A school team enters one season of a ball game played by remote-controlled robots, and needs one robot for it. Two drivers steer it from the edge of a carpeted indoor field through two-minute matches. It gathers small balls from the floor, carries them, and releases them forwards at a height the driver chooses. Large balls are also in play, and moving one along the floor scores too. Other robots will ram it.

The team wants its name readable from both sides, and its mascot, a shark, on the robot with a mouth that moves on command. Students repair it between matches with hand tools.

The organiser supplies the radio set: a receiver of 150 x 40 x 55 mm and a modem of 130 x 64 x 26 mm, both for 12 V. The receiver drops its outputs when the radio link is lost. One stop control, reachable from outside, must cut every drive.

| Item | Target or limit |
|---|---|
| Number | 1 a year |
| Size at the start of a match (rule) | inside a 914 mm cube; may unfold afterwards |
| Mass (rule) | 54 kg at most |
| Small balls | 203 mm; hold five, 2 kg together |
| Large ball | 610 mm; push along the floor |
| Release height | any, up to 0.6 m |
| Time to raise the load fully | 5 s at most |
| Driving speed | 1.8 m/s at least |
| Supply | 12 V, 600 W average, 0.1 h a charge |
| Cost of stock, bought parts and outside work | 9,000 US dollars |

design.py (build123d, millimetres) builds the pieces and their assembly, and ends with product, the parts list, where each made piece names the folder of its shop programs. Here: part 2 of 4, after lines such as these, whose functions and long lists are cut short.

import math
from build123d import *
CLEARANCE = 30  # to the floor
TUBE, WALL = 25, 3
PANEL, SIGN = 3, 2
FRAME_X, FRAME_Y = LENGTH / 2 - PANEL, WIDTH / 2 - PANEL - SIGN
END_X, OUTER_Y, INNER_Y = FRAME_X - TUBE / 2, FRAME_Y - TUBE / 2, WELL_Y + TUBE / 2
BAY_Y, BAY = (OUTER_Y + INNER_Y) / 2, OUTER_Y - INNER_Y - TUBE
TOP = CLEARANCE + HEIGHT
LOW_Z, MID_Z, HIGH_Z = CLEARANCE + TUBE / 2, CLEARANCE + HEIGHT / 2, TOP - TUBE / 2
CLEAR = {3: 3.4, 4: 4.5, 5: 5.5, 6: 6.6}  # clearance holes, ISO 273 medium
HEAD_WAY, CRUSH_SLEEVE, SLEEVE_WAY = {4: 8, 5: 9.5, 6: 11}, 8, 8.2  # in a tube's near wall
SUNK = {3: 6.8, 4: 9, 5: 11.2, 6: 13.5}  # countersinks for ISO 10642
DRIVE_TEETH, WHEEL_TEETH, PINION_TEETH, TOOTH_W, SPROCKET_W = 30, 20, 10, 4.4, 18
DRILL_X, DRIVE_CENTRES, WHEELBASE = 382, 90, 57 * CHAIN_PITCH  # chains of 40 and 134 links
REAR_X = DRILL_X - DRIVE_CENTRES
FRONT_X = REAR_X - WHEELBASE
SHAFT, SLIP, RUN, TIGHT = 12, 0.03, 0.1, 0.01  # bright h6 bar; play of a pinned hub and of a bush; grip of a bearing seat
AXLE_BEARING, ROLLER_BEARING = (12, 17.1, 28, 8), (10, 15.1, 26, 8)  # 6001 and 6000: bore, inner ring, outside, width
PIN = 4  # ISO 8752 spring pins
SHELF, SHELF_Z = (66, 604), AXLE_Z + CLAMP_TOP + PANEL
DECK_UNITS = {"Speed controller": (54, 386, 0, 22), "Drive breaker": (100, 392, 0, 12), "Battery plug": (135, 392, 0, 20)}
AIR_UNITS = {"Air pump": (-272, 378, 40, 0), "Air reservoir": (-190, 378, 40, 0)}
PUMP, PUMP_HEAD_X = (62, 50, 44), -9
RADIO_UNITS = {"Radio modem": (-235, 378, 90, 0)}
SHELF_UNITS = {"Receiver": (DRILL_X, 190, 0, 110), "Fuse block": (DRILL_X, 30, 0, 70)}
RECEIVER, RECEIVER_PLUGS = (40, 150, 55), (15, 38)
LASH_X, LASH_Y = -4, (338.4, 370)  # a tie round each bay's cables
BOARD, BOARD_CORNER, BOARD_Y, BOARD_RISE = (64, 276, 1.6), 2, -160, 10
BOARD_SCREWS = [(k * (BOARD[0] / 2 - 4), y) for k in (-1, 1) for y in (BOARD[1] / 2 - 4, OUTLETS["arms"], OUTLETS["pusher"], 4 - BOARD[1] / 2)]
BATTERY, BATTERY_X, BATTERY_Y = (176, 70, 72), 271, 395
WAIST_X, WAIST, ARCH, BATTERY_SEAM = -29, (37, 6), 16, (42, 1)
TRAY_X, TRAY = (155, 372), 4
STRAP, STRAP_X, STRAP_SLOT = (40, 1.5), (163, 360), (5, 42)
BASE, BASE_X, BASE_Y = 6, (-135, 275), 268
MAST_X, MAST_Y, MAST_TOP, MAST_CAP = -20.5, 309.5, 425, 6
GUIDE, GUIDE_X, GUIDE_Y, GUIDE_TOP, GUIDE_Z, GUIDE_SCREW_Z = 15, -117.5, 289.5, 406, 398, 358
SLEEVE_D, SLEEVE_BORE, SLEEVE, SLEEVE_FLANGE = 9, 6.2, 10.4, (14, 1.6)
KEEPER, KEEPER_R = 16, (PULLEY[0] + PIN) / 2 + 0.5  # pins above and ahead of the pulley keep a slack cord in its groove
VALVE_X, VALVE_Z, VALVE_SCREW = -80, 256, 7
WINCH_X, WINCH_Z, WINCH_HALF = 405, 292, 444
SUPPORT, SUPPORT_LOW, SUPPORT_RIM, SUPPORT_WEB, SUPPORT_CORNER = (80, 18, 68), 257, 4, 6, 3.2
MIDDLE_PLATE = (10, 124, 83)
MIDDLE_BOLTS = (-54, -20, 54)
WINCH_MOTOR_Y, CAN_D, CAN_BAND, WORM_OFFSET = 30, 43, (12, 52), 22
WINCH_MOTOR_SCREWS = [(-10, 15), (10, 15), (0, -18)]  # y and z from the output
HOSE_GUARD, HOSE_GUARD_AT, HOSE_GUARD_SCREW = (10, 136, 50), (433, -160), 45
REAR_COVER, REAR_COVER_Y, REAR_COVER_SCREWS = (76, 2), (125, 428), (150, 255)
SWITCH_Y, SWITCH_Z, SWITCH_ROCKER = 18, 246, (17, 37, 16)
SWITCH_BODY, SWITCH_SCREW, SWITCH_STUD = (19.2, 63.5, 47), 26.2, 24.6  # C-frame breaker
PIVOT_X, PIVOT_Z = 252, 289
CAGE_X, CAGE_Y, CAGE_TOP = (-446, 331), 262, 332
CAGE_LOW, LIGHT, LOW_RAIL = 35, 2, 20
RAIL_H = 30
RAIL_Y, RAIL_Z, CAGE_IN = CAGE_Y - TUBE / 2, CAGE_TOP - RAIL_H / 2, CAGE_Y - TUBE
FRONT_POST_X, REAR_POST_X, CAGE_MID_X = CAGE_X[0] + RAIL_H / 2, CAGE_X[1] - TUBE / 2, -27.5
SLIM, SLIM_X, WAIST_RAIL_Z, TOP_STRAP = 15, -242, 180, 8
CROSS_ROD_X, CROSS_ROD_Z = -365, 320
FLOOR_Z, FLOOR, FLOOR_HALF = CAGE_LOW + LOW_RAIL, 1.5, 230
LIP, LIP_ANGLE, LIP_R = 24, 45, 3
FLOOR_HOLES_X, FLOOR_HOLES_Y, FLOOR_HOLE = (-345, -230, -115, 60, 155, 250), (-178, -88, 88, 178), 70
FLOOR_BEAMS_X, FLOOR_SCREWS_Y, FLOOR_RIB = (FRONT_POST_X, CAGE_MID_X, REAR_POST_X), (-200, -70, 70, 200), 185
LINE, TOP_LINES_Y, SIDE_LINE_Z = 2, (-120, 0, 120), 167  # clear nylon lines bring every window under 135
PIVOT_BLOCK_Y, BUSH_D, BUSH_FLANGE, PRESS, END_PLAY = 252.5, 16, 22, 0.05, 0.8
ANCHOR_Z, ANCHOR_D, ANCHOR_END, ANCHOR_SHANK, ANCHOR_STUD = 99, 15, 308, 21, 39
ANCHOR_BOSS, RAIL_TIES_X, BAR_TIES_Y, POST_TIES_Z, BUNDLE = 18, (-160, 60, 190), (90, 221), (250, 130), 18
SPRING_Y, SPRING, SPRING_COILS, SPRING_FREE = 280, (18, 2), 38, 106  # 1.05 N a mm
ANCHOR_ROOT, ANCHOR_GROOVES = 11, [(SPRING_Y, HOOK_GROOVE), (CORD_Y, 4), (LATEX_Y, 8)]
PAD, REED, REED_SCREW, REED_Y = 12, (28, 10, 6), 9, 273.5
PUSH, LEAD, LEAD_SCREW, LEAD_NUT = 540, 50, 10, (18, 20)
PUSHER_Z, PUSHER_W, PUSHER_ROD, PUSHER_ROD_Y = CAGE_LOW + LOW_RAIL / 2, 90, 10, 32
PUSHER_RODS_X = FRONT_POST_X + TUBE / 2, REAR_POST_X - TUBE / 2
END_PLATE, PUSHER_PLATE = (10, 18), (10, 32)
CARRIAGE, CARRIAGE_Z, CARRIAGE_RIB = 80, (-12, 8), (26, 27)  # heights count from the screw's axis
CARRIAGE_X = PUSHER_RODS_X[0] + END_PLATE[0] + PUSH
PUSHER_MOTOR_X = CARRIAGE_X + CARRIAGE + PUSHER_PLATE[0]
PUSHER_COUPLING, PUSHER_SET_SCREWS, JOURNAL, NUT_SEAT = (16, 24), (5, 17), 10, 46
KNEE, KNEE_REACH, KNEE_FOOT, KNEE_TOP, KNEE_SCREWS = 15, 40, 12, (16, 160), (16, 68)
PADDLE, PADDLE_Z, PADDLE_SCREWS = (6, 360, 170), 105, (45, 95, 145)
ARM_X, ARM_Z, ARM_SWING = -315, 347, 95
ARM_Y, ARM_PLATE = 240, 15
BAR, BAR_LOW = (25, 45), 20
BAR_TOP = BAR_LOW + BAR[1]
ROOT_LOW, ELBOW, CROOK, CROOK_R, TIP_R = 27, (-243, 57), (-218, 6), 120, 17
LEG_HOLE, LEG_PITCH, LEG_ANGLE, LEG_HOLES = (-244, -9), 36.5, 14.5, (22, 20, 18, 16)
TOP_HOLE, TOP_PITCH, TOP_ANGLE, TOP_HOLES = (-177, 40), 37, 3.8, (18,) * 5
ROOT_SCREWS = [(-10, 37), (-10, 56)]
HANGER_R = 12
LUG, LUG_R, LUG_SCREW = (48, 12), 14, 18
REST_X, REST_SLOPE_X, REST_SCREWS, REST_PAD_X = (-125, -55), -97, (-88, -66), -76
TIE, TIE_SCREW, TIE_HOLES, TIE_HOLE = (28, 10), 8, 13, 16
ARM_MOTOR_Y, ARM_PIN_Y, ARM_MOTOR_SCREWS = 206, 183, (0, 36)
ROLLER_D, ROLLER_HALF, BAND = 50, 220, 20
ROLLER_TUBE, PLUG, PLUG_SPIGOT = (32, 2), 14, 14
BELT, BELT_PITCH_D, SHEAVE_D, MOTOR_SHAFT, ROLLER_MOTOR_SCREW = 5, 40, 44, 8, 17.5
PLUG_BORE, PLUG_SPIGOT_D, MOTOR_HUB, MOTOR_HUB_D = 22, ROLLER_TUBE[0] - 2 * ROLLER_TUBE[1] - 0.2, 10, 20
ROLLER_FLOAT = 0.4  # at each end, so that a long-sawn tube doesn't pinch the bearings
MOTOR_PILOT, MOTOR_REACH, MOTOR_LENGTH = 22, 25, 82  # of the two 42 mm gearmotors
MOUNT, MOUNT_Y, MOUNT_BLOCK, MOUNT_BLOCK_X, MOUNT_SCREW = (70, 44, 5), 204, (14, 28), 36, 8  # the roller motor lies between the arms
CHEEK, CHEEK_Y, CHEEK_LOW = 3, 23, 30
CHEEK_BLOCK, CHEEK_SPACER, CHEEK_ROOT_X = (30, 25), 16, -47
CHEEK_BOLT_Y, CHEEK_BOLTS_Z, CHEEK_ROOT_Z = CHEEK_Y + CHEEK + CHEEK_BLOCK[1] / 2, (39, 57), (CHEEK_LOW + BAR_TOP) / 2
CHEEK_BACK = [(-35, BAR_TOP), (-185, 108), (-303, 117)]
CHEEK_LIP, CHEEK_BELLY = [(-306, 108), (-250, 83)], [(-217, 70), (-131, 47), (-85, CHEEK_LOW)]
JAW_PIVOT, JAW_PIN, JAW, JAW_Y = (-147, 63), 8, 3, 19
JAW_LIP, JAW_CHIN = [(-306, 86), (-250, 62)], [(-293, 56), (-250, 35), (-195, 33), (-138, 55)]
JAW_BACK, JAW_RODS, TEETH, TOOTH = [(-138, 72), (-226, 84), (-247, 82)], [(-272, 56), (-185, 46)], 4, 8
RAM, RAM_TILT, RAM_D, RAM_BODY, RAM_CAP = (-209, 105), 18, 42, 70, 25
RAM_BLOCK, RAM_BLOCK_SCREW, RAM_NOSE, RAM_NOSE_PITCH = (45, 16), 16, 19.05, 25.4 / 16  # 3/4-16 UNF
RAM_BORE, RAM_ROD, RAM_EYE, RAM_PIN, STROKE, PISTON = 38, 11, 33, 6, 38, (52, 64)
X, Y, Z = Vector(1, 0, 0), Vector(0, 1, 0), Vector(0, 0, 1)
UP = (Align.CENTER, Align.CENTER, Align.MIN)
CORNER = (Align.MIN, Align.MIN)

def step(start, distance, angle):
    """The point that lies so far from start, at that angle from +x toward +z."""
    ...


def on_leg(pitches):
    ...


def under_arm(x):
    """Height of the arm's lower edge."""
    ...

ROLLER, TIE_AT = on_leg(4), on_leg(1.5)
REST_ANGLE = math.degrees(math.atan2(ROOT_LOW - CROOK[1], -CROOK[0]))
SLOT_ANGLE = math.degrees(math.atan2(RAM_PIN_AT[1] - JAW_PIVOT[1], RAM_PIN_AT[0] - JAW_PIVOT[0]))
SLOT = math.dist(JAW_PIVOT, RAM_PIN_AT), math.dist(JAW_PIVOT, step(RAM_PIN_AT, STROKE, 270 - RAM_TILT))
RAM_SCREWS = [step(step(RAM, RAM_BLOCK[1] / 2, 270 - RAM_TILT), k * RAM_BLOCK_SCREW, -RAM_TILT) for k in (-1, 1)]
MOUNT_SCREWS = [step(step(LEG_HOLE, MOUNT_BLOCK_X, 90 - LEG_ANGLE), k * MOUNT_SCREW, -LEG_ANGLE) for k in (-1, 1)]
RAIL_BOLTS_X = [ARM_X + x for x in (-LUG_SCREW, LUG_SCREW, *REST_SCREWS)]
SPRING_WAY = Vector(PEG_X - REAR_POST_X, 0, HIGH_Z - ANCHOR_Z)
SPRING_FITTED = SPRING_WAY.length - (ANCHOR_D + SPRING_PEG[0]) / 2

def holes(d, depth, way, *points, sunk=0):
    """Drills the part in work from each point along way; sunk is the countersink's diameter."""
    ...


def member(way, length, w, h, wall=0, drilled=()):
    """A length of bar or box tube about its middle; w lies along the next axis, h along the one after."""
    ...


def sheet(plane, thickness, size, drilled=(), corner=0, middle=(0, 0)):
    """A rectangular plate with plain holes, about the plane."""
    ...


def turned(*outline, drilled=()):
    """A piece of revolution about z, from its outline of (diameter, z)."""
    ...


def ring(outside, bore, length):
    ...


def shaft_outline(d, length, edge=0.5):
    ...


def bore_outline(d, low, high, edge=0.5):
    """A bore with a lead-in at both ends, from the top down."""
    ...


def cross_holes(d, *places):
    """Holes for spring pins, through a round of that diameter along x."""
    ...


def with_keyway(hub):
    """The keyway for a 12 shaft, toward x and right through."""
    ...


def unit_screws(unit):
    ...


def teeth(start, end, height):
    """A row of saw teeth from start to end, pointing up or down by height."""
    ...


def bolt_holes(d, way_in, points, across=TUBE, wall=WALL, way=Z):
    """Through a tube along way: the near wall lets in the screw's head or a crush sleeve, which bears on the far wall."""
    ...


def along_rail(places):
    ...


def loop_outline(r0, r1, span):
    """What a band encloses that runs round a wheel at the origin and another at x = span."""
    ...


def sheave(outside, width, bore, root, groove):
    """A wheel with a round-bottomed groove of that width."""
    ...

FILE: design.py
def make_flange_insert():
    return turned((20, -18), (20, 8), *bore_outline(SHAFT, -18, 8), drilled=[(4, 5, -X, [(10, 0, -14)])])


def make_middle_plate():
    t, w, h = MIDDLE_PLATE
    mounts = [(t / 2, side * WINCH_MOTOR_Y + y, WINCH_Z + z - TOP) for side in (-1, 1) for y, z in WINCH_MOTOR_SCREWS]
    with BuildPart() as part:
        with BuildSketch(Plane.YZ):
            Rectangle(w, h, align=(Align.CENTER, Align.MIN))
            fillet(vertices().group_by(Axis.Y)[-1], 2)
            with Locations((SWITCH_Y, 0)):
                RectangleRounded(SWITCH_ROCKER[1] + 1.5, 2 * (SWITCH_Z - TOP) + SWITCH_ROCKER[0] + 2, 1.5, mode=Mode.SUBTRACT)
        extrude(amount=t / 2, both=True)
        holes(CLEAR[4], t, -X, *mounts, sunk=SUNK[4])
        holes(CLEAR[3], t, -X, *((t / 2, SWITCH_Y + k * SWITCH_SCREW, SWITCH_Z - TOP) for k in (-1, 1)))
        holes(6, 18, Z, *((0, y, 0) for y in MIDDLE_BOLTS))
    return part.part


def make_hose_guard():
    """Keeps other robots off the hoses where they leave the chassis."""
    t, w, h = HOSE_GUARD
    return member("y", w, h, t, drilled=[(4, 12, Z, [(0, k * HOSE_GUARD_SCREW, -h / 2) for k in (-1, 1)])])


def make_rear_cover():
    """Over the receiver."""
    (w, t), (y0, y1) = REAR_COVER, REAR_COVER_Y
    return sheet(Plane.XY, t, (w, y1 - y0), [(CLEAR[3], [(0, y) for y in REAR_COVER_SCREWS])], corner=2, middle=((TUBE - w) / 2, (y0 + y1) / 2))


def motor_can(length):
    """A drawn can with its flux band and bearing cap, from z = 0."""
    d, (low, high) = CAN_D - 2, CAN_BAND
    band = (d, low), (CAN_D, low), (CAN_D, high), (d, high)
    return turned((0, 0), (d - 2, 0), (d, 3), *band, (d, length - 3), (d - 3, length), (22, length), (20, length + 7), (10, length + 11), (0, length + 11))


WINCH_MOTOR_BACK = END_X - MIDDLE_PLATE[0] / 2 - WINCH_X


def make_winch_motor():
    with BuildPart() as part:
        with BuildSketch(Plane.XZ):
            with Locations((-WINCH_MOTOR_BACK, -25)):
                RectangleRounded(2 * WINCH_MOTOR_BACK, 46, 2, align=CORNER)
        extrude(amount=17, both=True)
        with Locations((-WORM_OFFSET, 0, -22)):
            Cylinder(11, 38, align=UP)
        with Locations((-WORM_OFFSET, 0, 14)):
            add(motor_can(62))
        with Locations((-WORM_OFFSET, 0, 76)), PolarLocations(15, 2, start_angle=90):
            Cylinder(3, 3, align=UP)
        holes(20.2, 34, Y, (0, -17, 0))
        holes(4, 9, -X, *((WINCH_MOTOR_BACK, y, z) for y, z in WINCH_MOTOR_SCREWS))
    return part.part


def worm_hub(drilled=()):
    """The hollow output of a worm gearmotor; z = 0 is the middle of the case."""
    return turned((20, -17), (20, 28), *bore_outline(SHAFT, -17, 28), drilled=drilled)


def make_winch_motor_hub():
    return with_keyway(worm_hub())


def make_arm_motor_hub():
    return worm_hub(cross_holes(20, ARM_MOTOR_Y - ARM_PIN_Y))


# Ball frame

RAIL_MIDDLE = sum(CAGE_X) / 2
CAGE_POST = CAGE_TOP - RAIL_H - FLOOR_Z
BOTTOM_RAIL_X = CAGE_X[0] + RAIL_H, CAGE_X[1] - TUBE
WAIST_RAIL_X = CAGE_MID_X + TUBE / 2, CAGE_X[1] - TUBE


def frame_rail(drilled=()):
    """Mitred at the rear to meet the post."""
    half = (CAGE_X[1] - CAGE_X[0]) / 2
    with BuildPart() as part:
        add(member("x", 2 * half, TUBE, RAIL_H, LIGHT, [*bolt_holes(5, HEAD_WAY[5], along_rail(x - RAIL_MIDDLE for x in RAIL_BOLTS_X), RAIL_H, LIGHT), *drilled]))
        split(bisect_by=Plane((half - TUBE / 2, 0, 0), z_dir=(-RAIL_H, 0, TUBE)))
    return part.part


def make_left_frame_rail():
    return frame_rail()


def make_right_frame_rail():
    return frame_rail(bolt_holes(5, HEAD_WAY[5], along_rail(ARM_X + x - RAIL_MIDDLE for x in ARM_MOTOR_SCREWS), TUBE, LIGHT, -Y))


def make_frame_rear_post():
    half, middle = (CAGE_TOP - CAGE_LOW) / 2, (CAGE_TOP + CAGE_LOW) / 2
    with BuildPart() as part:
        add(member("z", 2 * half, TUBE, TUBE, LIGHT, [(ANCHOR_BOSS, TUBE, -Y, [(0, TUBE / 2, ANCHOR_Z - middle)])]))
        split(bisect_by=Plane((0, 0, half - RAIL_H / 2), z_dir=(RAIL_H, 0, -TUBE)))
    return part.part


def make_anchor_boss():
    """Welded through the rear post, so that the anchor pin clamps solid metal."""
    return ring(ANCHOR_BOSS - 0.1, SHAFT + 0.1, TUBE)


def make_frame_front_post():
    return member("z", CAGE_POST + LOW_RAIL, RAIL_H, TUBE, LIGHT)


def make_frame_mid_post():
    return member("z", CAGE_POST, TUBE, TUBE, LIGHT)


def make_frame_slim_post():
    return member("z", CAGE_POST, SLIM, SLIM, LIGHT)


def make_frame_bottom_rail():
    return member("x", BOTTOM_RAIL_X[1] - BOTTOM_RAIL_X[0], TUBE, LOW_RAIL, LIGHT)


def make_frame_waist_rail():
    return member("x", WAIST_RAIL_X[1] - WAIST_RAIL_X[0], TUBE, LOW_RAIL, LIGHT)


def make_frame_top_beam():
    return member("y", 2 * CAGE_IN, RAIL_H, TUBE, LIGHT)


def make_frame_waist_beam():
    return member("y", 2 * CAGE_IN, LOW_RAIL, TUBE, LIGHT)


def make_frame_floor_beam():
    """The pusher's rods are screwed to its +x side."""
    rods = bolt_holes(5, HEAD_WAY[5], [(0, k * PUSHER_ROD_Y, 0) for k in (-1, 1)], way=X)
    return member("y", 2 * CAGE_IN, LOW_RAIL, TUBE, WALL, [(3, WALL, -Z, [(0, y, LOW_RAIL / 2) for y in FLOOR_SCREWS_Y]), *rods])


def make_frame_floor_rib():
    """Carries the floor beside the pusher's way."""
    screws = [(0, y - CAGE_IN + FLOOR_RIB / 2, LOW_RAIL / 2) for y in FLOOR_SCREWS_Y if y > 0]
    return member("y", FLOOR_RIB, LOW_RAIL, TUBE, WALL, [(3, WALL, -Z, screws)])


def make_frame_top_strap():
    return member("y", 2 * CAGE_IN, TOP_STRAP, TUBE)


def make_frame_cross_rod():
    return turned((0, 0), (SHAFT, 0), (SHAFT, 2 * CAGE_IN), (0, 2 * CAGE_IN))


def make_pivot_block():
    return member("z", 2 * (CAGE_TOP - RAIL_H - PIVOT_Z), TUBE, TUBE, drilled=[(BUSH_D, TUBE, -Y, [(0, TUBE / 2, 0)])])


def floor_holes():
    """(diameter, places) in the flat of the floor."""
    return [(FLOOR_HOLE, [(x, y) for x in FLOOR_HOLES_X for y in FLOOR_HOLES_Y]), (CLEAR[3] + 0.4, [(x, y) for x in FLOOR_BEAMS_X for y in FLOOR_SCREWS_Y])]


def floor_slot():
    """The carriage's rib runs in it, and its wide end clears the motor."""
    x0, x1, x2 = CARRIAGE_X - PUSH - 2, CARRIAGE_X + CARRIAGE - 2, PUSHER_RODS_X[1] - 1
    with BuildSketch() as slot:
        for start, end, w in ((x0, x2, CARRIAGE_RIB[0] + 3), (x1, x2, PUSHER_W + 4)):
            with Locations(((start + end) / 2, 0)):
                Rectangle(end - start, w)
        fillet(vertices(), 1.5)
    return slot.sketch


def make_frame_floor():
    """The lip at its mouth leads the balls up."""
    centre, turn = (CAGE_X[0], -LIP_R), 90 + LIP_ANGLE
    with BuildPart() as part:
        with BuildSketch(Plane.XZ):
            with BuildLine():
                inside, outside = CenterArc(centre, LIP_R, 90, LIP_ANGLE), CenterArc(centre, LIP_R + FLOOR, 90, LIP_ANGLE)
                Polyline(inside @ 0, (CAGE_X[1], 0), (CAGE_X[1], FLOOR), outside @ 0)
                Polyline(inside @ 1, *(step(step(centre, r, turn), LIP, turn + 90) for r in (LIP_R, LIP_R + FLOOR)), outside @ 1)
            make_face()
        extrude(amount=FLOOR_HALF, both=True)
        for d, places in floor_holes():
            holes(d, FLOOR, Z, *((x, y, 0) for x, y in places))
        extrude(floor_slot(), amount=FLOOR, dir=Z, mode=Mode.SUBTRACT)
    return part.part


def tied_line(*ends):
    """A line along x with two turns round each of the two outlines; the knots are left out"""
    start, end = ends[0].bounding_box().max.X + LINE / 2, ends[1].bounding_box().min.X - LINE / 2
    with BuildPart() as part:
        with BuildSketch():
            for outline in ends:
                add(offset(outline, LINE, mode=Mode.PRIVATE))
                add(outline, mode=Mode.SUBTRACT)
        extrude(amount=LINE, both=True)
        with Locations(Plane((start, 0, 0), z_dir=X)):
            Cylinder(LINE / 2, end - start, align=UP)
    return part.part


def make_top_line():
    """From the cross rod to the top beam; its y is up."""
    return tied_line(Pos(CROSS_ROD_X, 0) * Circle(SHAFT / 2), Pos(REAR_POST_X, RAIL_Z - CROSS_ROD_Z) * Rectangle(TUBE, RAIL_H))


def make_side_line():
    """From the front post to the mid post, inside the slim post; its y is outward."""
    return tied_line(Pos(FRONT_POST_X, 2 * LINE) * Rectangle(RAIL_H, TUBE), Pos(CAGE_MID_X, 2 * LINE) * Rectangle(TUBE, TUBE))


def bush(length, flange):
    """Pressed in along -z up to its flange."""
    bore, d = SHAFT + RUN, BUSH_D + PRESS
    return turned((bore + 1, -length), (d - 1, -length), (d, 0.5 - length), (d, 0), (BUSH_FLANGE, 0), (BUSH_FLANGE, flange), (bore, flange), (bore, 0.5 - length))


PIVOT_FLANGE, ARM_FLANGE = BASE_Y - PIVOT_BLOCK_Y - TUBE / 2 - END_PLAY, RAIL_Y - ARM_PLATE / 2 - ARM_Y - END_PLAY


def make_pivot_bush():
    return bush(TUBE, PIVOT_FLANGE)


def make_arm_bush():
    return bush(ARM_PLATE, ARM_FLANGE)


def make_pivot_screw():
    """ISO 7379 shoulder screw 12 x 30, M10; z = 0 is the shoulder."""
    with BuildPart() as part:
        add(turned((0, -16.4), (10, -16.4), (10, 0), (SHAFT, 0), (SHAFT, 30), (18, 30), (18, 39), (0, 39)))
        with BuildSketch(Plane.XY.offset(39)):
            RegularPolygon(3, 6, major_radius=False)
        extrude(amount=-4.5, mode=Mode.SUBTRACT)
    return part.part


def make_anchor_pin():
    """A 12 shank with an M10 end, and grooves for the return spring, the cord and the latex."""
    end = ANCHOR_END - CAGE_Y
    grooves = [(d, y - CAGE_Y + k * width / 2) for y, width in ANCHOR_GROOVES for d, k in ((ANCHOR_D, -1), (ANCHOR_ROOT, -1), (ANCHOR_ROOT, 1), (ANCHOR_D, 1))]
    shank = (10, -ANCHOR_SHANK), (SHAFT - 1, -ANCHOR_SHANK), (SHAFT, 0.5 - ANCHOR_SHANK), (SHAFT, 0)
    return turned((0, -ANCHOR_STUD), (8, -ANCHOR_STUD), (10, 1 - ANCHOR_STUD), *shank, (ANCHOR_D, 0), *grooves, (ANCHOR_D, end), (0, end))


def make_return_spring():
    d, wire = SPRING
    return ring(d, d - 2 * wire, SPRING_FITTED)


def make_arm_lug():
    (w, h), low = LUG, CAGE_TOP - ARM_Z
    with BuildPart() as part:
        with BuildSketch(Plane.XZ):
            with Locations((0, low)):
                Rectangle(w, h, align=(Align.CENTER, Align.MIN))
            Circle(LUG_R)
        extrude(amount=ARM_PLATE / 2, both=True)
        holes(BUSH_D, ARM_PLATE, -Y, (0, ARM_PLATE / 2, 0))
        holes(5, h, Z, *((k * LUG_SCREW, 0, low) for k in (-1, 1)))
    return part.part


REST_PAD = 3
REST_PAD_AT = step((REST_PAD_X, under_arm(REST_PAD_X)), REST_PAD, REST_ANGLE - 90)


def make_arm_rest():
    low = CAGE_TOP - ARM_Z
    top = [(x, REST_PAD_AT[1] + (x - REST_PAD_AT[0]) * math.tan(math.radians(REST_ANGLE))) for x in (REST_X[1], REST_SLOPE_X)]
    with BuildPart() as part:
        with BuildSketch(Plane.XZ):
            Polygon((REST_X[0], low), (REST_X[1], low), *top, (REST_X[0], low + 5), align=None)
        extrude(amount=ARM_PLATE / 2, both=True)
        holes(5, 13, Z, *((x, 0, low) for x in REST_SCREWS))
    return part.part


def make_arm_motor():
    """Two-stage worm gearmotor; its bosses bear on the right rail."""
    rail = RAIL_Z - ARM_Z
    with BuildPart() as part:
        with BuildSketch(Plane.XZ):
            with Locations((-22, -56)):
                RectangleRounded(68, 46, 5, align=CORNER)
            Circle(BAR_LOW - 1.5)
        extrude(amount=17, both=True)
        with Locations(Plane((45, 0, -33), z_dir=X)):
            add(motor_can(62))
        with Locations(*(Plane((x, 17, rail), z_dir=Y) for x in ARM_MOTOR_SCREWS)):
            Cylinder(7, CAGE_IN - ARM_MOTOR_Y - 17, align=UP)
        holes(20.2, 34, Y, (0, -17, 0))
        holes(5, 18, -Y, *((x, CAGE_IN - ARM_MOTOR_Y, rail) for x in ARM_MOTOR_SCREWS))
    return part.part


# Pusher; heights count from the lead screw's axis, and x from the carriage's front

LEAD_SCREW_END = PUSHER_MOTOR_X - MOTOR_REACH
LEAD_SCREW_LENGTH = LEAD_SCREW_END - PUSHER_RODS_X[0] - 0.5


def make_pusher_rod():
    length = PUSHER_RODS_X[1] - PUSHER_RODS_X[0]
    return turned(*shaft_outline(PUSHER_ROD, length), drilled=[(5, 14, Z, [(0, 0, 0)]), (5, 14, -Z, [(0, 0, length)])])


def rod_plate(size, middle):
    """Slides onto both rods and is set there by two screws; middle lists the holes on and beside the screw's axis."""
    (t, h), wall = size, PUSHER_W / 2 - PUSHER_ROD_Y - PUSHER_ROD / 2
    rods = (PUSHER_ROD + 0.1, t, X, [(-t / 2, k * PUSHER_ROD_Y, 0) for k in (-1, 1)], PUSHER_ROD + 1)
    set_screws = [(5, wall + 1, -side * Y, [(0, side * PUSHER_W / 2, 0)]) for side in (-1, 1)]
    return member("y", PUSHER_W, h, t, drilled=[rods, *set_screws, *middle])


def make_pusher_plate():
    """Carries the motor, and is the carriage's rear stop."""
    face = -PUSHER_PLATE[0] / 2
    screws = (CLEAR[4], PUSHER_PLATE[0], X, [(face, k * ROLLER_MOTOR_SCREW, 0) for k in (-1, 1)], SUNK[4])
    return rod_plate(PUSHER_PLATE, [(MOTOR_PILOT, PUSHER_PLATE[0], X, [(face, 0, 0)]), screws])


def make_pusher_end_plate():
    """The lead screw's front bearing, and the carriage's front stop."""
    return rod_plate(END_PLATE, [(MOTOR_SHAFT + 0.2, END_PLATE[0], -X, [(END_PLATE[0] / 2, 0, 0)], MOTOR_SHAFT + 1)])


def make_lead_screw():
    """Sold with its ends turned; z = 0 is the end with the flat. The thread isn't drawn"""
    far = LEAD_SCREW_LENGTH - JOURNAL
    outline = shaft_outline(MOTOR_SHAFT, LEAD_SCREW_LENGTH)
    with BuildPart() as part:
        add(turned(*outline[:3], (MOTOR_SHAFT, JOURNAL), (LEAD_SCREW, JOURNAL), (LEAD_SCREW, far), (MOTOR_SHAFT, far), *outline[3:]))
        with Locations((MOTOR_SHAFT / 2, 0, 0)):
            Box(2, MOTOR_SHAFT, JOURNAL - 1, align=UP, mode=Mode.SUBTRACT)
    return part.part


def make_lead_nut():
    d, length = LEAD_NUT
    return turned((LEAD_SCREW + 0.1, 0), *shaft_outline(d, length)[1:-1], (LEAD_SCREW + 0.1, length))


def make_pusher_coupling():
    """Its set screws bear on the flats of the lead screw and of the motor's shaft."""
    d, length = PUSHER_COUPLING
    set_screws = (4, (d - MOTOR_SHAFT) / 2 + 1, -X, [(d / 2, 0, z) for z in PUSHER_SET_SCREWS])
    return turned(*shaft_outline(d, length)[1:-1], *bore_outline(MOTOR_SHAFT + SLIP, 0, length), drilled=[set_screws])


def make_pusher_carriage():
    """Runs dry on the rods under the floor; at home the coupling lies in the nut's bore."""
    (low, high), (rib, top) = CARRIAGE_Z, CARRIAGE_RIB
    with BuildPart() as part:
        with BuildSketch(Plane.YZ):
            with Locations((0, low)):
                Rectangle(PUSHER_W, high - low, align=(Align.CENTER, Align.MIN))
                Rectangle(rib, top - low, align=(Align.CENTER, Align.MIN))
        extrude(amount=CARRIAGE)
        holes(LEAD_NUT[0] + 0.05, NUT_SEAT, -X, (CARRIAGE, 0, 0), sunk=LEAD_NUT[0] + 1)
        holes(LEAD_SCREW + 1, CARRIAGE - NUT_SEAT, X, (0, 0, 0))
        holes(PUSHER_ROD + 0.3, CARRIAGE, X, *((0, k * PUSHER_ROD_Y, 0) for k in (-1, 1)), sunk=PUSHER_ROD + 1.2)
        holes(5, 16, -Z, *((x, 0, top) for x in KNEE_SCREWS))
        holes(4, top - LEAD_NUT[0] / 2 + 1, -Z, (CARRIAGE - NUT_SEAT + LEAD_NUT[1] / 2, 0, top))
    return part.part


def make_pusher_knee():
    """Holds the paddle ahead of the carriage, so that it reaches the floor's edge."""
    low, (w, top) = CARRIAGE_RIB[1], KNEE_TOP
    with BuildPart() as part:
        with BuildSketch(Plane.XZ):
            Polygon((-KNEE_REACH, low), (CARRIAGE, low), (CARRIAGE, low + KNEE_FOOT), (0, low + KNEE_FOOT), (w - KNEE_REACH, top), (-KNEE_REACH, top), align=None)
            fillet(vertices().sort_by_distance((0, low + KNEE_FOOT))[0], 8)
        extrude(amount=KNEE / 2, both=True)
        holes(CLEAR[5], KNEE_FOOT, -Z, *((x, 0, low + KNEE_FOOT) for x in KNEE_SCREWS))
        holes(5, 14, X, *((-KNEE_REACH, 0, z) for z in PADDLE_SCREWS))
    return part.part


def make_pusher_paddle():
    return sheet(Plane.YZ, PADDLE[0], PADDLE[1:], [(CLEAR[5] + 0.5, [(0, z - PADDLE_Z) for z in PADDLE_SCREWS])], corner=12)


# Arms

ARM_SHAFT_HALF, HANGER_Y = RAIL_Y + ARM_PLATE / 2 + 1, ARM_Y - ARM_PLATE / 2


def make_arm_shaft():
    pins = [ARM_SHAFT_HALF + y for y in (-HANGER_Y, ARM_PIN_Y, HANGER_Y)]
    return turned(*shaft_outline(SHAFT, 2 * ARM_SHAFT_HALF), drilled=cross_holes(SHAFT, *pins))


def make_arm_hanger():
    with BuildPart() as part:
        with BuildSketch(Plane.XZ):
            Polygon((-HANGER_R, 0), (0, 0), (0, BAR_TOP), (-BAR[0], BAR_TOP), (-BAR[0], BAR_LOW), (-HANGER_R, 7), align=None)
            Polygon((0, 0), (HANGER_R, 0), (HANGER_R, 7), (0, BAR_LOW), align=None)
            Circle(HANGER_R)
        extrude(amount=ARM_PLATE / 2, both=True)
        holes(SHAFT + SLIP, ARM_PLATE, -Y, (0, ARM_PLATE / 2, 0))
        holes(6, ARM_PLATE, -Y, *((x, ARM_PLATE / 2, z) for x, z in ROOT_SCREWS))
        holes(PIN, 2 * HANGER_R, -X, (HANGER_R, 0, 0))
    return part.part


def make_crossbar():
    middle = BAR_LOW + BAR[1] / 2
    places = [(0, side * CHEEK_BOLT_Y, z - middle) for side in (-1, 1) for z in CHEEK_BOLTS_Z]
    return member("y", 2 * (ARM_Y - ARM_PLATE), BAR[1], BAR[0], WALL, bolt_holes(5, SLEEVE_WAY, places, BAR[0], way=X))


def arm_plate(side):
    """An L with graded lightening holes; screws are sunk in its outer face, and the right one carries the roller motor."""
    outer, half = side * ARM_PLATE / 2, ARM_PLATE / 2
    with BuildPart() as part:
        with BuildSketch(Plane.XZ):
            with BuildLine():
                tip = CenterArc(ROLLER, TIP_R, 180 - LEG_ANGLE, 180)
                Polyline(tip @ 1, CROOK, (0, ROOT_LOW), (0, BAR_TOP), ELBOW, tip @ 0)
            make_face()
            fillet(vertices().sort_by_distance(CROOK)[0], CROOK_R)
            fillet(vertices().sort_by_distance(ELBOW)[0], 3)
        extrude(amount=half, both=True)
        lightening = [(d, on_leg(k)) for k, d in enumerate(LEG_HOLES)] + [(d, step(TOP_HOLE, k * TOP_PITCH, TOP_ANGLE)) for k, d in enumerate(TOP_HOLES)]
        for d, (x, z) in lightening:
            holes(d, ARM_PLATE, -side * Y, (x, outer, z))
        holes(CLEAR[6], ARM_PLATE, -side * Y, *((x, outer, z) for x, z in ROOT_SCREWS), sunk=SUNK[6])
        holes(CLEAR[4], ARM_PLATE, -side * Y, *((TIE_AT[0] + k * TIE_SCREW, outer, TIE_AT[1]) for k in (-1, 1)), sunk=SUNK[4])
        holes(CLEAR[5], ARM_PLATE, -side * Y, (ROLLER[0], outer, ROLLER[1]))
        if side > 0:
            holes(5, ARM_PLATE, Y, *((x, -half, z) for x, z in MOUNT_SCREWS))
    return part.part


def make_left_arm():
    return arm_plate(-1)


def make_right_arm():
    return arm_plate(1)


def make_arm_tie():
    w, t = TIE
    pitch = 2 * ARM_Y / (TIE_HOLES + 1)
    lightening = [(TIE_HOLE, t, -Z, [(0, (k + 1) * pitch - ARM_Y, t / 2) for k in range(TIE_HOLES)])]
    ends = [(4, 13, -side * Y, [(k * TIE_SCREW, side * ARM_Y, 0) for k in (-1, 1)]) for side in (-1, 1)]
    return member("y", 2 * ARM_Y, t, w, drilled=lightening + ends)


def make_roller_axle():
    ends = [(5, 14, Z, [(0, 0, 0)]), (5, 14, -Z, [(0, 0, 2 * ARM_Y)])]
    return turned(*shaft_outline(ROLLER_BEARING[0], 2 * ARM_Y), drilled=ends)


def make_roller_spacer():
    return ring(14, ROLLER_BEARING[0] + 0.2, ARM_Y - ROLLER_HALF - PLUG - ROLLER_FLOAT)


def make_roller_tube():
    d, wall = ROLLER_TUBE
    return ring(d, d - 2 * wall, 2 * ROLLER_HALF)


def make_roller_plug():
    """Bonded into the tube; its head holds a bearing and is grooved for the belt."""
    seat, depth = ROLLER_BEARING[2:]
    with BuildPart() as part:
        add(sheave(SHEAVE_D, PLUG, PLUG_BORE, BELT_PITCH_D - BELT, BELT))
        add(turned((PLUG_BORE, 0), (PLUG_BORE, -PLUG_SPIGOT), (PLUG_SPIGOT_D - 1, -PLUG_SPIGOT), (PLUG_SPIGOT_D, 0.5 - PLUG_SPIGOT), (PLUG_SPIGOT_D, 0)))
        holes(seat - TIGHT, depth, -Z, (0, 0, PLUG), sunk=seat + 1)
    return part.part


def make_roller_sleeve():
    return ring(ROLLER_D, ROLLER_TUBE[0], ROLLER_HALF - BAND / 2)


def make_roller_band():
    """A ring of solid rubber between the two foam sleeves."""
    return ring(ROLLER_D, ROLLER_TUBE[0], BAND)


def make_motor_pulley():
    with BuildPart() as part:
        add(sheave(SHEAVE_D, PLUG, MOTOR_SHAFT + SLIP, BELT_PITCH_D - BELT, BELT))
        add(turned((MOTOR_SHAFT + SLIP, 0), (MOTOR_SHAFT + SLIP, -MOTOR_HUB), (MOTOR_HUB_D, -MOTOR_HUB), (MOTOR_HUB_D, 0)))
        holes(4, 7, -X, (MOTOR_HUB_D / 2, 0, -MOTOR_HUB / 2))
    return part.part


def make_roller_belt():
    span, r = 4 * LEG_PITCH, BELT_PITCH_D / 2
    with BuildPart() as part:
        with BuildSketch(Plane.YZ):
            with Locations((r, 0), (-r, 0)):
                Circle(BELT / 2)
        extrude(amount=span)
        for x, turn in ((0, 90), (span, -90)):
            with Locations(Location((x, 0, 0), (0, 0, turn))):
                add(Solid.make_torus(r, BELT / 2, major_angle=180))
    return part.part


def make_motor_mount():
    """Its x runs up the arm's leg; motor and pulley come off with it."""
    length, w, t = MOUNT
    with BuildPart() as part:
        with BuildSketch():
            with Locations((MOUNT_BLOCK_X + MOUNT_BLOCK[0] / 2 + 2 - length / 2, 0)):
                RectangleRounded(length, w, 8)
        extrude(amount=t)
        holes(MOTOR_PILOT, t, -Z, (0, 0, t))
        holes(CLEAR[4], t, -Z, *((k * ROLLER_MOTOR_SCREW, 0, t) for k in (-1, 1)), sunk=SUNK[4])
        holes(CLEAR[5], t, -Z, *((MOUNT_BLOCK_X, k * MOUNT_SCREW, t) for k in (-1, 1)))
    return part.part


def make_mount_block():
    length = ARM_Y - MOUNT_Y - MOUNT[2]
    return member("z", length, *MOUNT_BLOCK, drilled=[(CLEAR[5], length, -Z, [(0, k * MOUNT_SCREW, length / 2) for k in (-1, 1)])])


def make_gearmotor():
    """Planetary gearmotor, 42 across, for the roller and for the pusher; z = 0 is its face."""
    bore, pilot, end = MOTOR_SHAFT + 0.1, MOTOR_PILOT - 0.1, MOTOR_LENGTH
    outline = [(bore, -3), (pilot - 1, -3), (pilot, -2.5), (pilot, 0), (42, 0), (42, 30), (38, 30), (38, end - 4), (14, end - 4), (14, end), (0, end), (0, 12), (bore, 12)]
    return turned(*outline, drilled=[(4, 12, Z, [(k * ROLLER_MOTOR_SCREW, 0, 0) for k in (-1, 1)])])


def make_gearmotor_shaft():
    with BuildPart() as part:
        add(turned(*shaft_outline(MOTOR_SHAFT, MOTOR_REACH + 11.9)))
        with Locations((MOTOR_SHAFT / 2, 0, 0)):
            Box(2, MOTOR_SHAFT, 20, align=UP, mode=Mode.SUBTRACT)
    return part.part


# Jaw

def make_cheek():
    with BuildPart() as part:
        with BuildSketch(Plane.XZ):
            with BuildLine():
                back = ThreePointArc(*CHEEK_BACK)
                Polyline(back @ 1, *teeth(*CHEEK_LIP, -TOOTH), *CHEEK_BELLY, (-BAR[0], CHEEK_LOW), (-BAR[0], BAR_TOP), back @ 0)
            make_face()
            with Locations(JAW_PIVOT, *RAM_SCREWS):
                Circle(CLEAR[4] / 2, mode=Mode.SUBTRACT)
            with Locations(*((CHEEK_ROOT_X, z) for z in CHEEK_BOLTS_Z)):
                Circle(CLEAR[5] / 2, mode=Mode.SUBTRACT)
        extrude(amount=CHEEK / 2, both=True)
    return part.part


def make_cheek_block():
    """Bolted to the crossbar; it clamps a cheek's root against the spacer."""
    (w, t), levels = CHEEK_BLOCK, [z - CHEEK_ROOT_Z for z in CHEEK_BOLTS_Z]
    drilled = [(5, 13, -X, [(w / 2, 0, z) for z in levels]), (CLEAR[5], t, -Y, [(CHEEK_ROOT_X + BAR[0] + w / 2, t / 2, z) for z in levels])]
    return member("y", t, BAR_TOP - CHEEK_LOW, w, drilled=drilled)


def make_cheek_spacer():
    ends = [(5, 15, -side * Y, [(0, side * CHEEK_Y, z - CHEEK_ROOT_Z) for z in CHEEK_BOLTS_Z]) for side in (-1, 1)]
    return member("y", 2 * CHEEK_Y, BAR_TOP - CHEEK_LOW, CHEEK_SPACER, drilled=ends)

def make_jaw_plate():
    with BuildPart() as part:
        with BuildSketch(Plane.XZ):
            with BuildLine():
                ThreePointArc(JAW_LIP[0], *JAW_CHIN[:2])
                ThreePointArc(*JAW_CHIN[1:])
                Polyline(JAW_CHIN[-1], *JAW_BACK, *teeth(*JAW_LIP, TOOTH)[::-1])
            make_face()
            with Locations(step(JAW_PIVOT, sum(SLOT) / 2, SLOT_ANGLE)):
                SlotCenterToCenter(SLOT[1] - SLOT[0] + 1, RAM_PIN + 0.3, rotation=SLOT_ANGLE, mode=Mode.SUBTRACT)
        extrude(amount=JAW / 2, both=True)
        holes(JAW_PIN + 0.2, JAW, -Y, (JAW_PIVOT[0], JAW / 2, JAW_PIVOT[1]))
    return part.part


def make_jaw_rod():
    return turned((0, 0), (8, 0), (8, 2 * JAW_Y), (0, 2 * JAW_Y))


def make_jaw_pin():
    return turned(*shaft_outline(JAW_PIN, 2 * CHEEK_Y), drilled=[(4, 11, Z, [(0, 0, 0)]), (4, 11, -Z, [(0, 0, 2 * CHEEK_Y)])])


def make_cylinder_block():
    w, t = RAM_BLOCK
    sides = [(4, 11, -side * Y, [(k * RAM_BLOCK_SCREW, side * CHEEK_Y, 0) for k in (-1, 1)]) for side in (-1, 1)]
    return member("y", 2 * CHEEK_Y, t, w, drilled=[(RAM_NOSE, t, -Z, [(0, 0, t / 2)]), *sides])


def make_cylinder_barrel():
    """Round-body air cylinder of 1-1/2 inch bore with a 3/4-16 nose; z = 0 is its shoulder."""
    rod, nose = RAM_ROD + 0.1, -RAM_BLOCK[1]
    return turned((rod, nose), (RAM_NOSE, nose), (RAM_NOSE, 0), (RAM_D, 0), (RAM_D, RAM_BODY), (RAM_BORE + 0.1, RAM_BODY), (RAM_BORE + 0.1, PISTON[0] - STROKE), (rod, PISTON[0] - STROKE))


def make_cylinder_cap():
    top = RAM_BODY + RAM_CAP
    grooves = [point for z in (RAM_BODY + 7, RAM_BODY + 15) for point in ((RAM_D, z), (RAM_D - 2, z), (RAM_D - 2, z + 2), (RAM_D, z + 2))]
    return turned((0, PISTON[1]), (RAM_BORE + 0.1, PISTON[1]), (RAM_BORE + 0.1, RAM_BODY), (RAM_D, RAM_BODY), *grooves, (RAM_D, top - 1.5), (RAM_D - 3, top), (0, top))


def make_piston_rod():
    outline = [(0, -RAM_EYE - 7), (18, -RAM_EYE - 7), (18, -RAM_EYE + 12), (RAM_ROD, -RAM_EYE + 12), (RAM_ROD, PISTON[0]), (RAM_BORE, PISTON[0]), (RAM_BORE, PISTON[1]), (0, PISTON[1])]
    return turned(*outline, drilled=[(RAM_PIN, 18, Y, [(0, -9, -RAM_EYE)])])



def case(size, unit, corner=3):
    with BuildPart() as part:
        with BuildSketch():
            RectangleRounded(*size[:2], corner)
        extrude(amount=size[2])
        holes(3, 7, Z, *((x, y, 0) for x, y in unit_screws((0, 0, *unit[2:]))))
    return part.part


def make_battery():
    """A drill pack of two shells, waisted where its latch lies."""
    (length, w, h), (waist, deep), (seam_z, seam) = BATTERY, WAIST, BATTERY_SEAM
    with BuildPart() as part:
        with BuildSketch() as outline:
            RectangleRounded(length, w, 12)
            for turn in (0, 180):
                with Locations(Location((WAIST_X, 0), turn)):
                    Polygon((-waist / 2 - deep, w / 2), (-waist / 2, w / 2 - deep), (waist / 2, w / 2 - deep), (waist / 2 + deep, w / 2), align=None, mode=Mode.SUBTRACT)
            fillet([corner for corner in vertices() if abs(corner.X - WAIST_X) < waist], 6)
        extrude(amount=h)
        fillet(edges().group_by(Axis.Z)[-1], 4)
        with BuildSketch(Plane.XY.offset(seam_z)):
            add(outline.sketch_local)
            offset(amount=-seam / 2, mode=Mode.SUBTRACT)
        extrude(amount=seam, mode=Mode.SUBTRACT)
        with Locations((WAIST_X, 0, 0)):
            Box(waist, w, 2 * ARCH, mode=Mode.SUBTRACT)
        with Locations((WAIST_X, w / 2, h), (WAIST_X, -w / 2, h)):
            Box(waist, 36, 20, mode=Mode.SUBTRACT)
    return part.part


def make_battery_strap():
    """Hook and loop, stuck under the tray and drawn tight over the pack."""
    (w, t), front, rear, top = STRAP, STRAP_X[0] - BATTERY_X, BATTERY[0] / 2, BATTERY[2]
    with BuildPart() as part:
        with BuildSketch(Plane.XZ):
            with BuildSketch(mode=Mode.PRIVATE) as inside:
                Polygon((front + t / 2, -TRAY), (rear, -TRAY), (rear, top), (front + 5, top), (front + t / 2, 10), align=None)
                fillet(vertices().sort_by_distance((front + 5, top))[0], 22)
                fillet(vertices().sort_by_distance((rear, top))[0], 4)
            add(offset(inside.sketch, t, mode=Mode.PRIVATE))
            add(inside.sketch, mode=Mode.SUBTRACT)
        extrude(amount=w / 2, both=True)
    return part.part


def make_battery_plug():
    with BuildPart() as part:
        add(case((36, 48, 16), DECK_UNITS["Battery plug"]))
        with Locations((0, 0, 16)):
            Box(20, 30, 4, align=UP)
    return part.part


def make_speed_controller():
    with BuildPart() as part:
        add(case((52, 34, 28), DECK_UNITS["Speed controller"]))
        with Locations((0, 0, 28)), GridLocations(8, 1, 6, 1):
            Box(3, 32, 14, align=UP)
    return part.part


def make_drive_breaker():
    with BuildPart() as part:
        add(case((24, 22, 50), DECK_UNITS["Drive breaker"]))
        with Locations((0, 0, 50)), GridLocations(14, 1, 2, 1):
            Cylinder(3, 6, align=UP)
    return part.part


def make_air_pump():
    with BuildPart() as part:
        add(case(PUMP, AIR_UNITS["Air pump"], 10))
        holes(20, 8, -Z, (PUMP_HEAD_X, 0, PUMP[2]))
    return part.part


def make_pump_head():
    with BuildPart() as part:
        add(turned((0, -8), (20, -8), (20, 0), (40, 0), (40, 4), (30, 4), (30, 7), (36, 7), (36, 10), (16, 10), (16, 15), (0, 15)))
        with Locations(Plane((0, 0, 7), z_dir=X)):
            Cylinder(3, 28, align=UP)
    return part.part


def make_air_reservoir():
    with BuildPart() as part:
        with Locations(Plane((0, 0, 19), z_dir=X)):
            Cylinder(15, 84)
        fillet(edges().filter_by(GeomType.CIRCLE), 10)
        Box(52, 20, 8, align=UP)
        holes(3, 7, Z, *((x, y, 0) for x, y in unit_screws((0, 0, *AIR_UNITS["Air reservoir"][2:]))))
    return part.part


def make_air_valve():
    with BuildPart() as part:
        Box(24, 32, 22)
        chamfer(edges().filter_by(Axis.Y), 1.5)
        holes(3, 7, -Y, *((k * VALVE_SCREW, 16, 0) for k in (-1, 1)))
    return part.part


def make_radio_modem():
    with BuildPart() as part:
        add(case((130, 64, 26), RADIO_UNITS["Radio modem"]))
        with Locations((-50, 0, 26)):
            Cylinder(6, 8, align=UP)
            Cylinder(3.5, 50, align=UP)
    return part.part


def make_receiver():
    with BuildPart() as part:
        add(case(RECEIVER, SHELF_UNITS["Receiver"]))
        with Locations(*((0, k * RECEIVER[1] / 2, z) for k in (-1, 1) for z in RECEIVER_PLUGS)):
            Box(30, 10, 12)
    return part.part


def make_fuse_block():
    with BuildPart() as part:
        add(case((44, 90, 18), SHELF_UNITS["Fuse block"]))
        with Locations((0, 0, 18)), GridLocations(1, 13, 1, 6):
            Box(19, 5, 9, align=UP)
    return part.part


def make_main_switch():
    """A breaker that is also the switch: z = 0 is its face, behind the middle plate, and its studs point inward."""
    depth = SWITCH_BODY[2]
    with BuildPart() as part:
        with BuildSketch():
            RectangleRounded(*SWITCH_BODY[:2], 1)
        extrude(amount=-depth)
        Box(*SWITCH_ROCKER, align=UP)
        with Locations((0, 0, SWITCH_ROCKER[2])):
            Box(12, 22, 2.5, align=UP)
        with Locations(*(Plane((0, k * SWITCH_STUD, -depth), z_dir=-Z) for k in (-1, 1))):
            Cylinder(3.2, 15, align=UP)
        holes(3, 7.5, -Z, *((0, k * SWITCH_SCREW, 0) for k in (-1, 1)))
    return part.part


def make_reed_switch():
    w, d, h = REED
    return member("z", h, w, d, drilled=[(CLEAR[3], h, -Z, [(k * REED_SCREW, 0, h / 2) for k in (-1, 1)])])


def make_relay_board():
    with BuildPart() as part:
        with BuildSketch():
            RectangleRounded(*BOARD[:2], BOARD_CORNER)
            with Locations(*BOARD_SCREWS):
                Circle(1.6, mode=Mode.SUBTRACT)
        extrude(amount=BOARD[2])
    return part.part


def make_board_standoff():
    with BuildPart() as part:
        with BuildSketch():
            RegularPolygon(2.75, 6, major_radius=False)
            Circle(1.5, mode=Mode.SUBTRACT)
        extrude(amount=BOARD_RISE)
    return part.part


def cable_tie(inside):
    """A band drawn tight round the outline; its head sits at the outline's largest y."""
    with BuildPart() as part:
        with BuildSketch(Plane.XY.offset(-2)):
            add(offset(inside, 1.2, mode=Mode.PRIVATE))
            add(inside, mode=Mode.SUBTRACT)
        extrude(amount=4, dir=Z)
        with Locations((0, inside.bounding_box().max.Y + 0.6, 0)):
            Box(6, 4, 5, align=(Align.CENTER, Align.MIN, Align.CENTER))
    return part.part


def make_motor_tie():
    """Holds the foot of the hose bundle to the left winch motor."""
    return cable_tie(loop_outline(CAN_D / 2, BUNDLE / 2, CAN_D - 3))


def make_cylinder_tie():
    return cable_tie(Circle(RAM_D / 2))


def make_deck_cable_tie():
    """Goes through the deck and round its inner edge."""
    return cable_tie(Rectangle(LASH_Y[1] - LASH_Y[0], PANEL + BUNDLE, align=(Align.CENTER, Align.MIN)))


def make_tube_tie(w, h, bundle=BUNDLE):
    """Holds the bundle on top of a tube."""
    return cable_tie(Polygon((-w / 2, -h / 2), (w / 2, -h / 2), (w / 2, h / 2), (bundle / 3, h / 2 + bundle), (-bundle / 3, h / 2 + bundle), (-w / 2, h / 2), align=None))


def make_bundle_tie():
    return cable_tie(Circle(BUNDLE / 2))


# Standard parts, by their catalogue names

HEADS = {  # diameter, height, key
    "ISO4762": {3: (5.5, 3, 2.5), 4: (7, 4, 3), 5: (8.5, 5, 4), 6: (10, 6, 5)},
    "ISO7380": {3: (5.7, 1.65, 2), 4: (7.6, 2.2, 2.5), 5: (9.5, 2.75, 3), 6: (10.5, 3.3, 4)},
    "ISO10642": {3: (6.72, 1.86, 2), 4: (8.96, 2.48, 2.5), 6: (13.44, 3.72, 4)},
    "ISO4026": {4: (4, 0, 2), 5: (5, 0, 2.5)},
}
NUTS = {"ISO7040": {10: (16, 8.4, 11.4)}, "ISO4035": {10: (16, 5, 5)}}  # flats, thread, height


def make_screw(kind, d, length):
    across, high, key = HEADS[kind][d]
    head, top = {
        "ISO4762": ([(d, 0), (across, 0), (across, 0.9 * high), (0.9 * across, high)], high),
        "ISO7380": ([(d, 0), (across, 0), (across, 0.15 * high), (0.9 * across, 0.4 * high), (0.7 * across, 0.75 * high), (1.2 * key, high)], high),
        "ISO10642": ([(d, -high), (across, 0)], 0),
        "ISO4026": ([(d, 0)], 0),
    }[kind]
    with BuildPart() as part:
        add(turned((0, -length), (0.8 * d, -length), (d, 0.1 * d - length), *head, (0, top)))
        with BuildSketch(Plane.XY.offset(top)):
            RegularPolygon(key / 2, 6, major_radius=False)
        extrude(amount=-0.6 * key, mode=Mode.SUBTRACT)
    return part.part


def make_nut(kind, d):
    flats, thread, high = NUTS[kind][d]
    with BuildPart() as part:
        with BuildSketch():
            RegularPolygon(flats / 2, 6, major_radius=False)
        extrude(amount=thread)
        Cylinder(0.46 * flats, high, align=UP)
        holes(d, high, Z, (0, 0, 0))
    return part.part


def make_standard(name):
    kind, size = name.split()[:2]
    sizes = [int(n) for n in size.lstrip("M").split("x")]
    if kind in HEADS:
        return make_screw(kind, *sizes)
    if kind in NUTS:
        return make_nut(kind, *sizes)
    d, length = sizes
    if kind == "FOOT":
        return turned((0, 0), (d, 0), (0.84 * d, -length), (0, -length))
    if kind == "ISO8752":
        return ring(d, 0.6 * d, length)
    return turned(*shaft_outline(d, length, 0.3))


STANDARD = {
    "Axle block screw": "ISO4762 M6x16", "Coupling pin": "ISO8752 4x28 spring pin", "Pinch screw": "ISO4762 M5x30", "Clamp screw": "ISO7380 M5x16",
    "Shelf screw": "ISO7380 M4x10", "Deck screw": "ISO7380 M4x8", "Unit screw": "ISO7380 M3x8", "Board screw": "ISO7380 M3x6",
    "Cover screw": "ISO10642 M3x8", "Plate screw": "ISO7380 M3x8", "Sign screw": "ISO7380 M3x10", "Rear panel screw": "ISO7380 M3x8", "Front panel screw": "ISO7380 M3x8",
    "Base bolt": "ISO7380 M5x20", "Foot bolt": "ISO4762 M5x16", "Base pin": "ISO8752 4x12 spring pin", "Cord keeper": f"ISO8752 4x{KEEPER} spring pin", "Tail screw": "ISO7380 M6x20",
    "Brace screw": "ISO7380 M3x10", "Pulley screw": "ISO7380 M6x35", "Guide screw": "ISO7380 M6x25", "Peg screw": "ISO7380 M6x20",
    "Stow screw": "ISO4762 M4x12", "Guard screw": "ISO7380 M3x8", "Valve screw": "ISO7380 M3x10", "Reed screw": "ISO7380 M3x10",
    "Support screw": "ISO4762 M4x12", "Flange screw": "ISO7380 M6x10", "Insert set screw": "ISO4026 M4x4", "Middle plate screw": "ISO4762 M6x16",
    "Hose guard screw": "ISO4762 M4x12", "Rear cover screw": "ISO7380 M3x8",
    "Winch motor screw": "ISO10642 M4x16", "Switch screw": "ISO7380 M3x16", "Spool set screw": "ISO4026 M4x5", "Cord screw": "ISO4762 M3x6",
    "Pivot nut": "ISO4035 M10", "Anchor nut": "ISO7040 M10", "Floor screw": "ISO7380 M3x6", "Down pad": "FOOT 12x5", "Up pad": "FOOT 12x3", "Rest pad": "FOOT 12x3",
    "Limit magnet": "MAGNET 15x3", "Lug screw": "ISO4762 M5x12", "Rest screw": "ISO4762 M5x12", "Arm motor screw": "ISO4762 M5x12",
    "Hanger pin": "ISO8752 4x24 spring pin", "Arm motor pin": "ISO8752 4x20 spring pin", "Root screw": "ISO10642 M6x30", "Tie screw": "ISO10642 M4x25",
    "Roller screw": "ISO7380 M5x25", "Roller motor screw": "ISO10642 M4x12", "Mount screw": "ISO4762 M5x50", "Pulley set screw": "ISO4026 M4x6",
    "Pusher rod screw": "ISO4762 M5x12", "Pusher set screw": "ISO4026 M5x8", "Pusher motor screw": "ISO10642 M4x16", "Coupling set screw": "ISO4026 M4x4",
    "Lead nut screw": "ISO4026 M4x16", "Knee screw": "ISO4762 M5x25", "Paddle screw": "ISO7380 M5x16",
    "Cheek bolt": "ISO4762 M5x35", "Cheek root screw": "ISO4762 M5x40", "Cheek screw": "ISO7380 M4x10", "Rod pin": "ISO2338 6x45",
}
# These get thread lock; screws in polycarbonate, ABS or acetal, which it would harm, get none
LOCKED = ("Axle block screw", "Pinch screw", "Clamp screw", "Pulley screw", "Guide screw", "Peg screw", "Support screw", "Flange screw", "Insert set screw",
          "Middle plate screw", "Winch motor screw", "Floor screw", "Lug screw", "Rest screw", "Arm motor screw", "Root screw", "Tie screw", "Roller screw",
          "Roller motor screw", "Pulley set screw", "Cheek bolt", "Cheek root screw", "Cheek screw", "Shelf screw", "Plate screw",
          "Base bolt", "Foot bolt", "Tail screw", "Spool set screw", "Cord screw", "Mount screw", "Pusher rod screw", "Pusher motor screw", "Coupling set screw")
STANDARD |= {name: STANDARD[name] + " with thread lock" for name in LOCKED}


# Where each copy stands. Of a pair, the left one comes first.

SIDES = (-1, 1)
FLIP, SPIN = Rot(180, 0, 0), Rot(0, 0, 180)


def along(point, way, x_dir=None):
    """A place whose z points along way."""
    return Location(Plane(point, x_dir=x_dir, z_dir=way))


def pair(x, y, z, left=Location()):
    return [Pos(x, -y, z) * left, Pos(x, y, z)]


def outward(x, y, z, x_dir=X):
    return [along((x, side * y, z), side * Y, x_dir) for side in SIDES]


def inward(x, y, z, x_dir=X):
    return [along((x, side * y, z), -side * Y, x_dir) for side in SIDES]


def facing(x, y, z, way):
    return [along((x, side * y, z), way) for side in SIDES]


def upright(x, y, z, out):
    """A pair of flat pieces whose y is up, and whose z points outward (1) or inward (-1)."""
    return [along((x, side * y, z), out * side * Y, -out * side * X) for side in SIDES]


def arm(point, y=0):
    return ARM_X + point[0], y, ARM_Z + point[1]


def gather(lists):
    return [place for places in lists for place in places]


def unit_place(unit, side, z):
    return Pos(unit[0], side * unit[1], z)


AXLES_X = (REAR_X, FRONT_X, DRILL_X)
CHAIN_Y = SPROCKET_W - TOOTH_W / 2
RAIL_TOP, RAIL_LOW = CLEARANCE + TUBE, CAGE_TOP - RAIL_H
SUPPORT_Y, MAST_IN, GUIDE_IN = FRAME_Y - SUPPORT[1], MAST_Y - TUBE / 2, GUIDE_Y - GUIDE / 2
SLEEVE_TOP = SLEEVE + SLEEVE_FLANGE[1]
ARM_OUT, LEG_WAY = ARM_Y + ARM_PLATE, Vector(-math.sin(math.radians(LEG_ANGLE)), 0, -math.cos(math.radians(LEG_ANGLE)))
RAM_PLACE = Pos(arm(RAM)) * Rot(0, RAM_TILT, 0)
RAM_WAY = Vector(math.sin(math.radians(RAM_TILT)), 0, math.cos(math.radians(RAM_TILT)))
REST_WAY = Vector(math.sin(math.radians(REST_ANGLE)), 0, -math.cos(math.radians(REST_ANGLE)))
DECK_SIDES = [(DECK_UNITS | AIR_UNITS, -1), (DECK_UNITS | RADIO_UNITS, 1)]
BOARD_Z = SHELF_Z + BOARD_RISE
PUSHER_PLACE, MOUNT_PLACE = Pos(CARRIAGE_X, 0, PUSHER_Z), along(arm(LEG_HOLE, MOUNT_Y), Y, -LEG_WAY)
ROD_PLATES_X = PUSHER_MOTOR_X - PUSHER_PLATE[0] / 2, PUSHER_RODS_X[0] + END_PLATE[0] / 2
LEAD_NUT_X, PUSHER_COUPLING_X = CARRIAGE_X + CARRIAGE - NUT_SEAT, LEAD_SCREW_END - JOURNAL
SPRING_FOOT = Vector(REAR_POST_X, 0, ANCHOR_Z) + SPRING_WAY.normalized() * ANCHOR_D / 2
ARCH_TIES = [((368, -60, 362), (330, -26, 398)), ((126, 122, 397), (168, 142, 372))]  # each lies amid two points of the hose bundle

AT = {
    "Left bottom rail": [Pos(0, -OUTER_Y, LOW_Z)],
    "Right bottom rail": [Pos(0, OUTER_Y, LOW_Z)],
    "Inner bottom rail": pair(0, INNER_Y, LOW_Z),
    "Left top rail": [Pos(0, -OUTER_Y, HIGH_Z)],
    "Right top rail": [Pos(0, OUTER_Y, HIGH_Z)],
    "Inner top rail": pair(0, INNER_Y, HIGH_Z),
    "Rear bottom rail": [Pos(END_X, 0, LOW_Z)],
    "Rear top rail": [Pos(END_X, 0, HIGH_Z)],
    "End tie": pair(-END_X, BAY_Y, LOW_Z) + pair(END_X, BAY_Y, LOW_Z) + pair(END_X, BAY_Y, HIGH_Z),
    "Cover tie": pair(-END_X, BAY_Y, HIGH_Z),
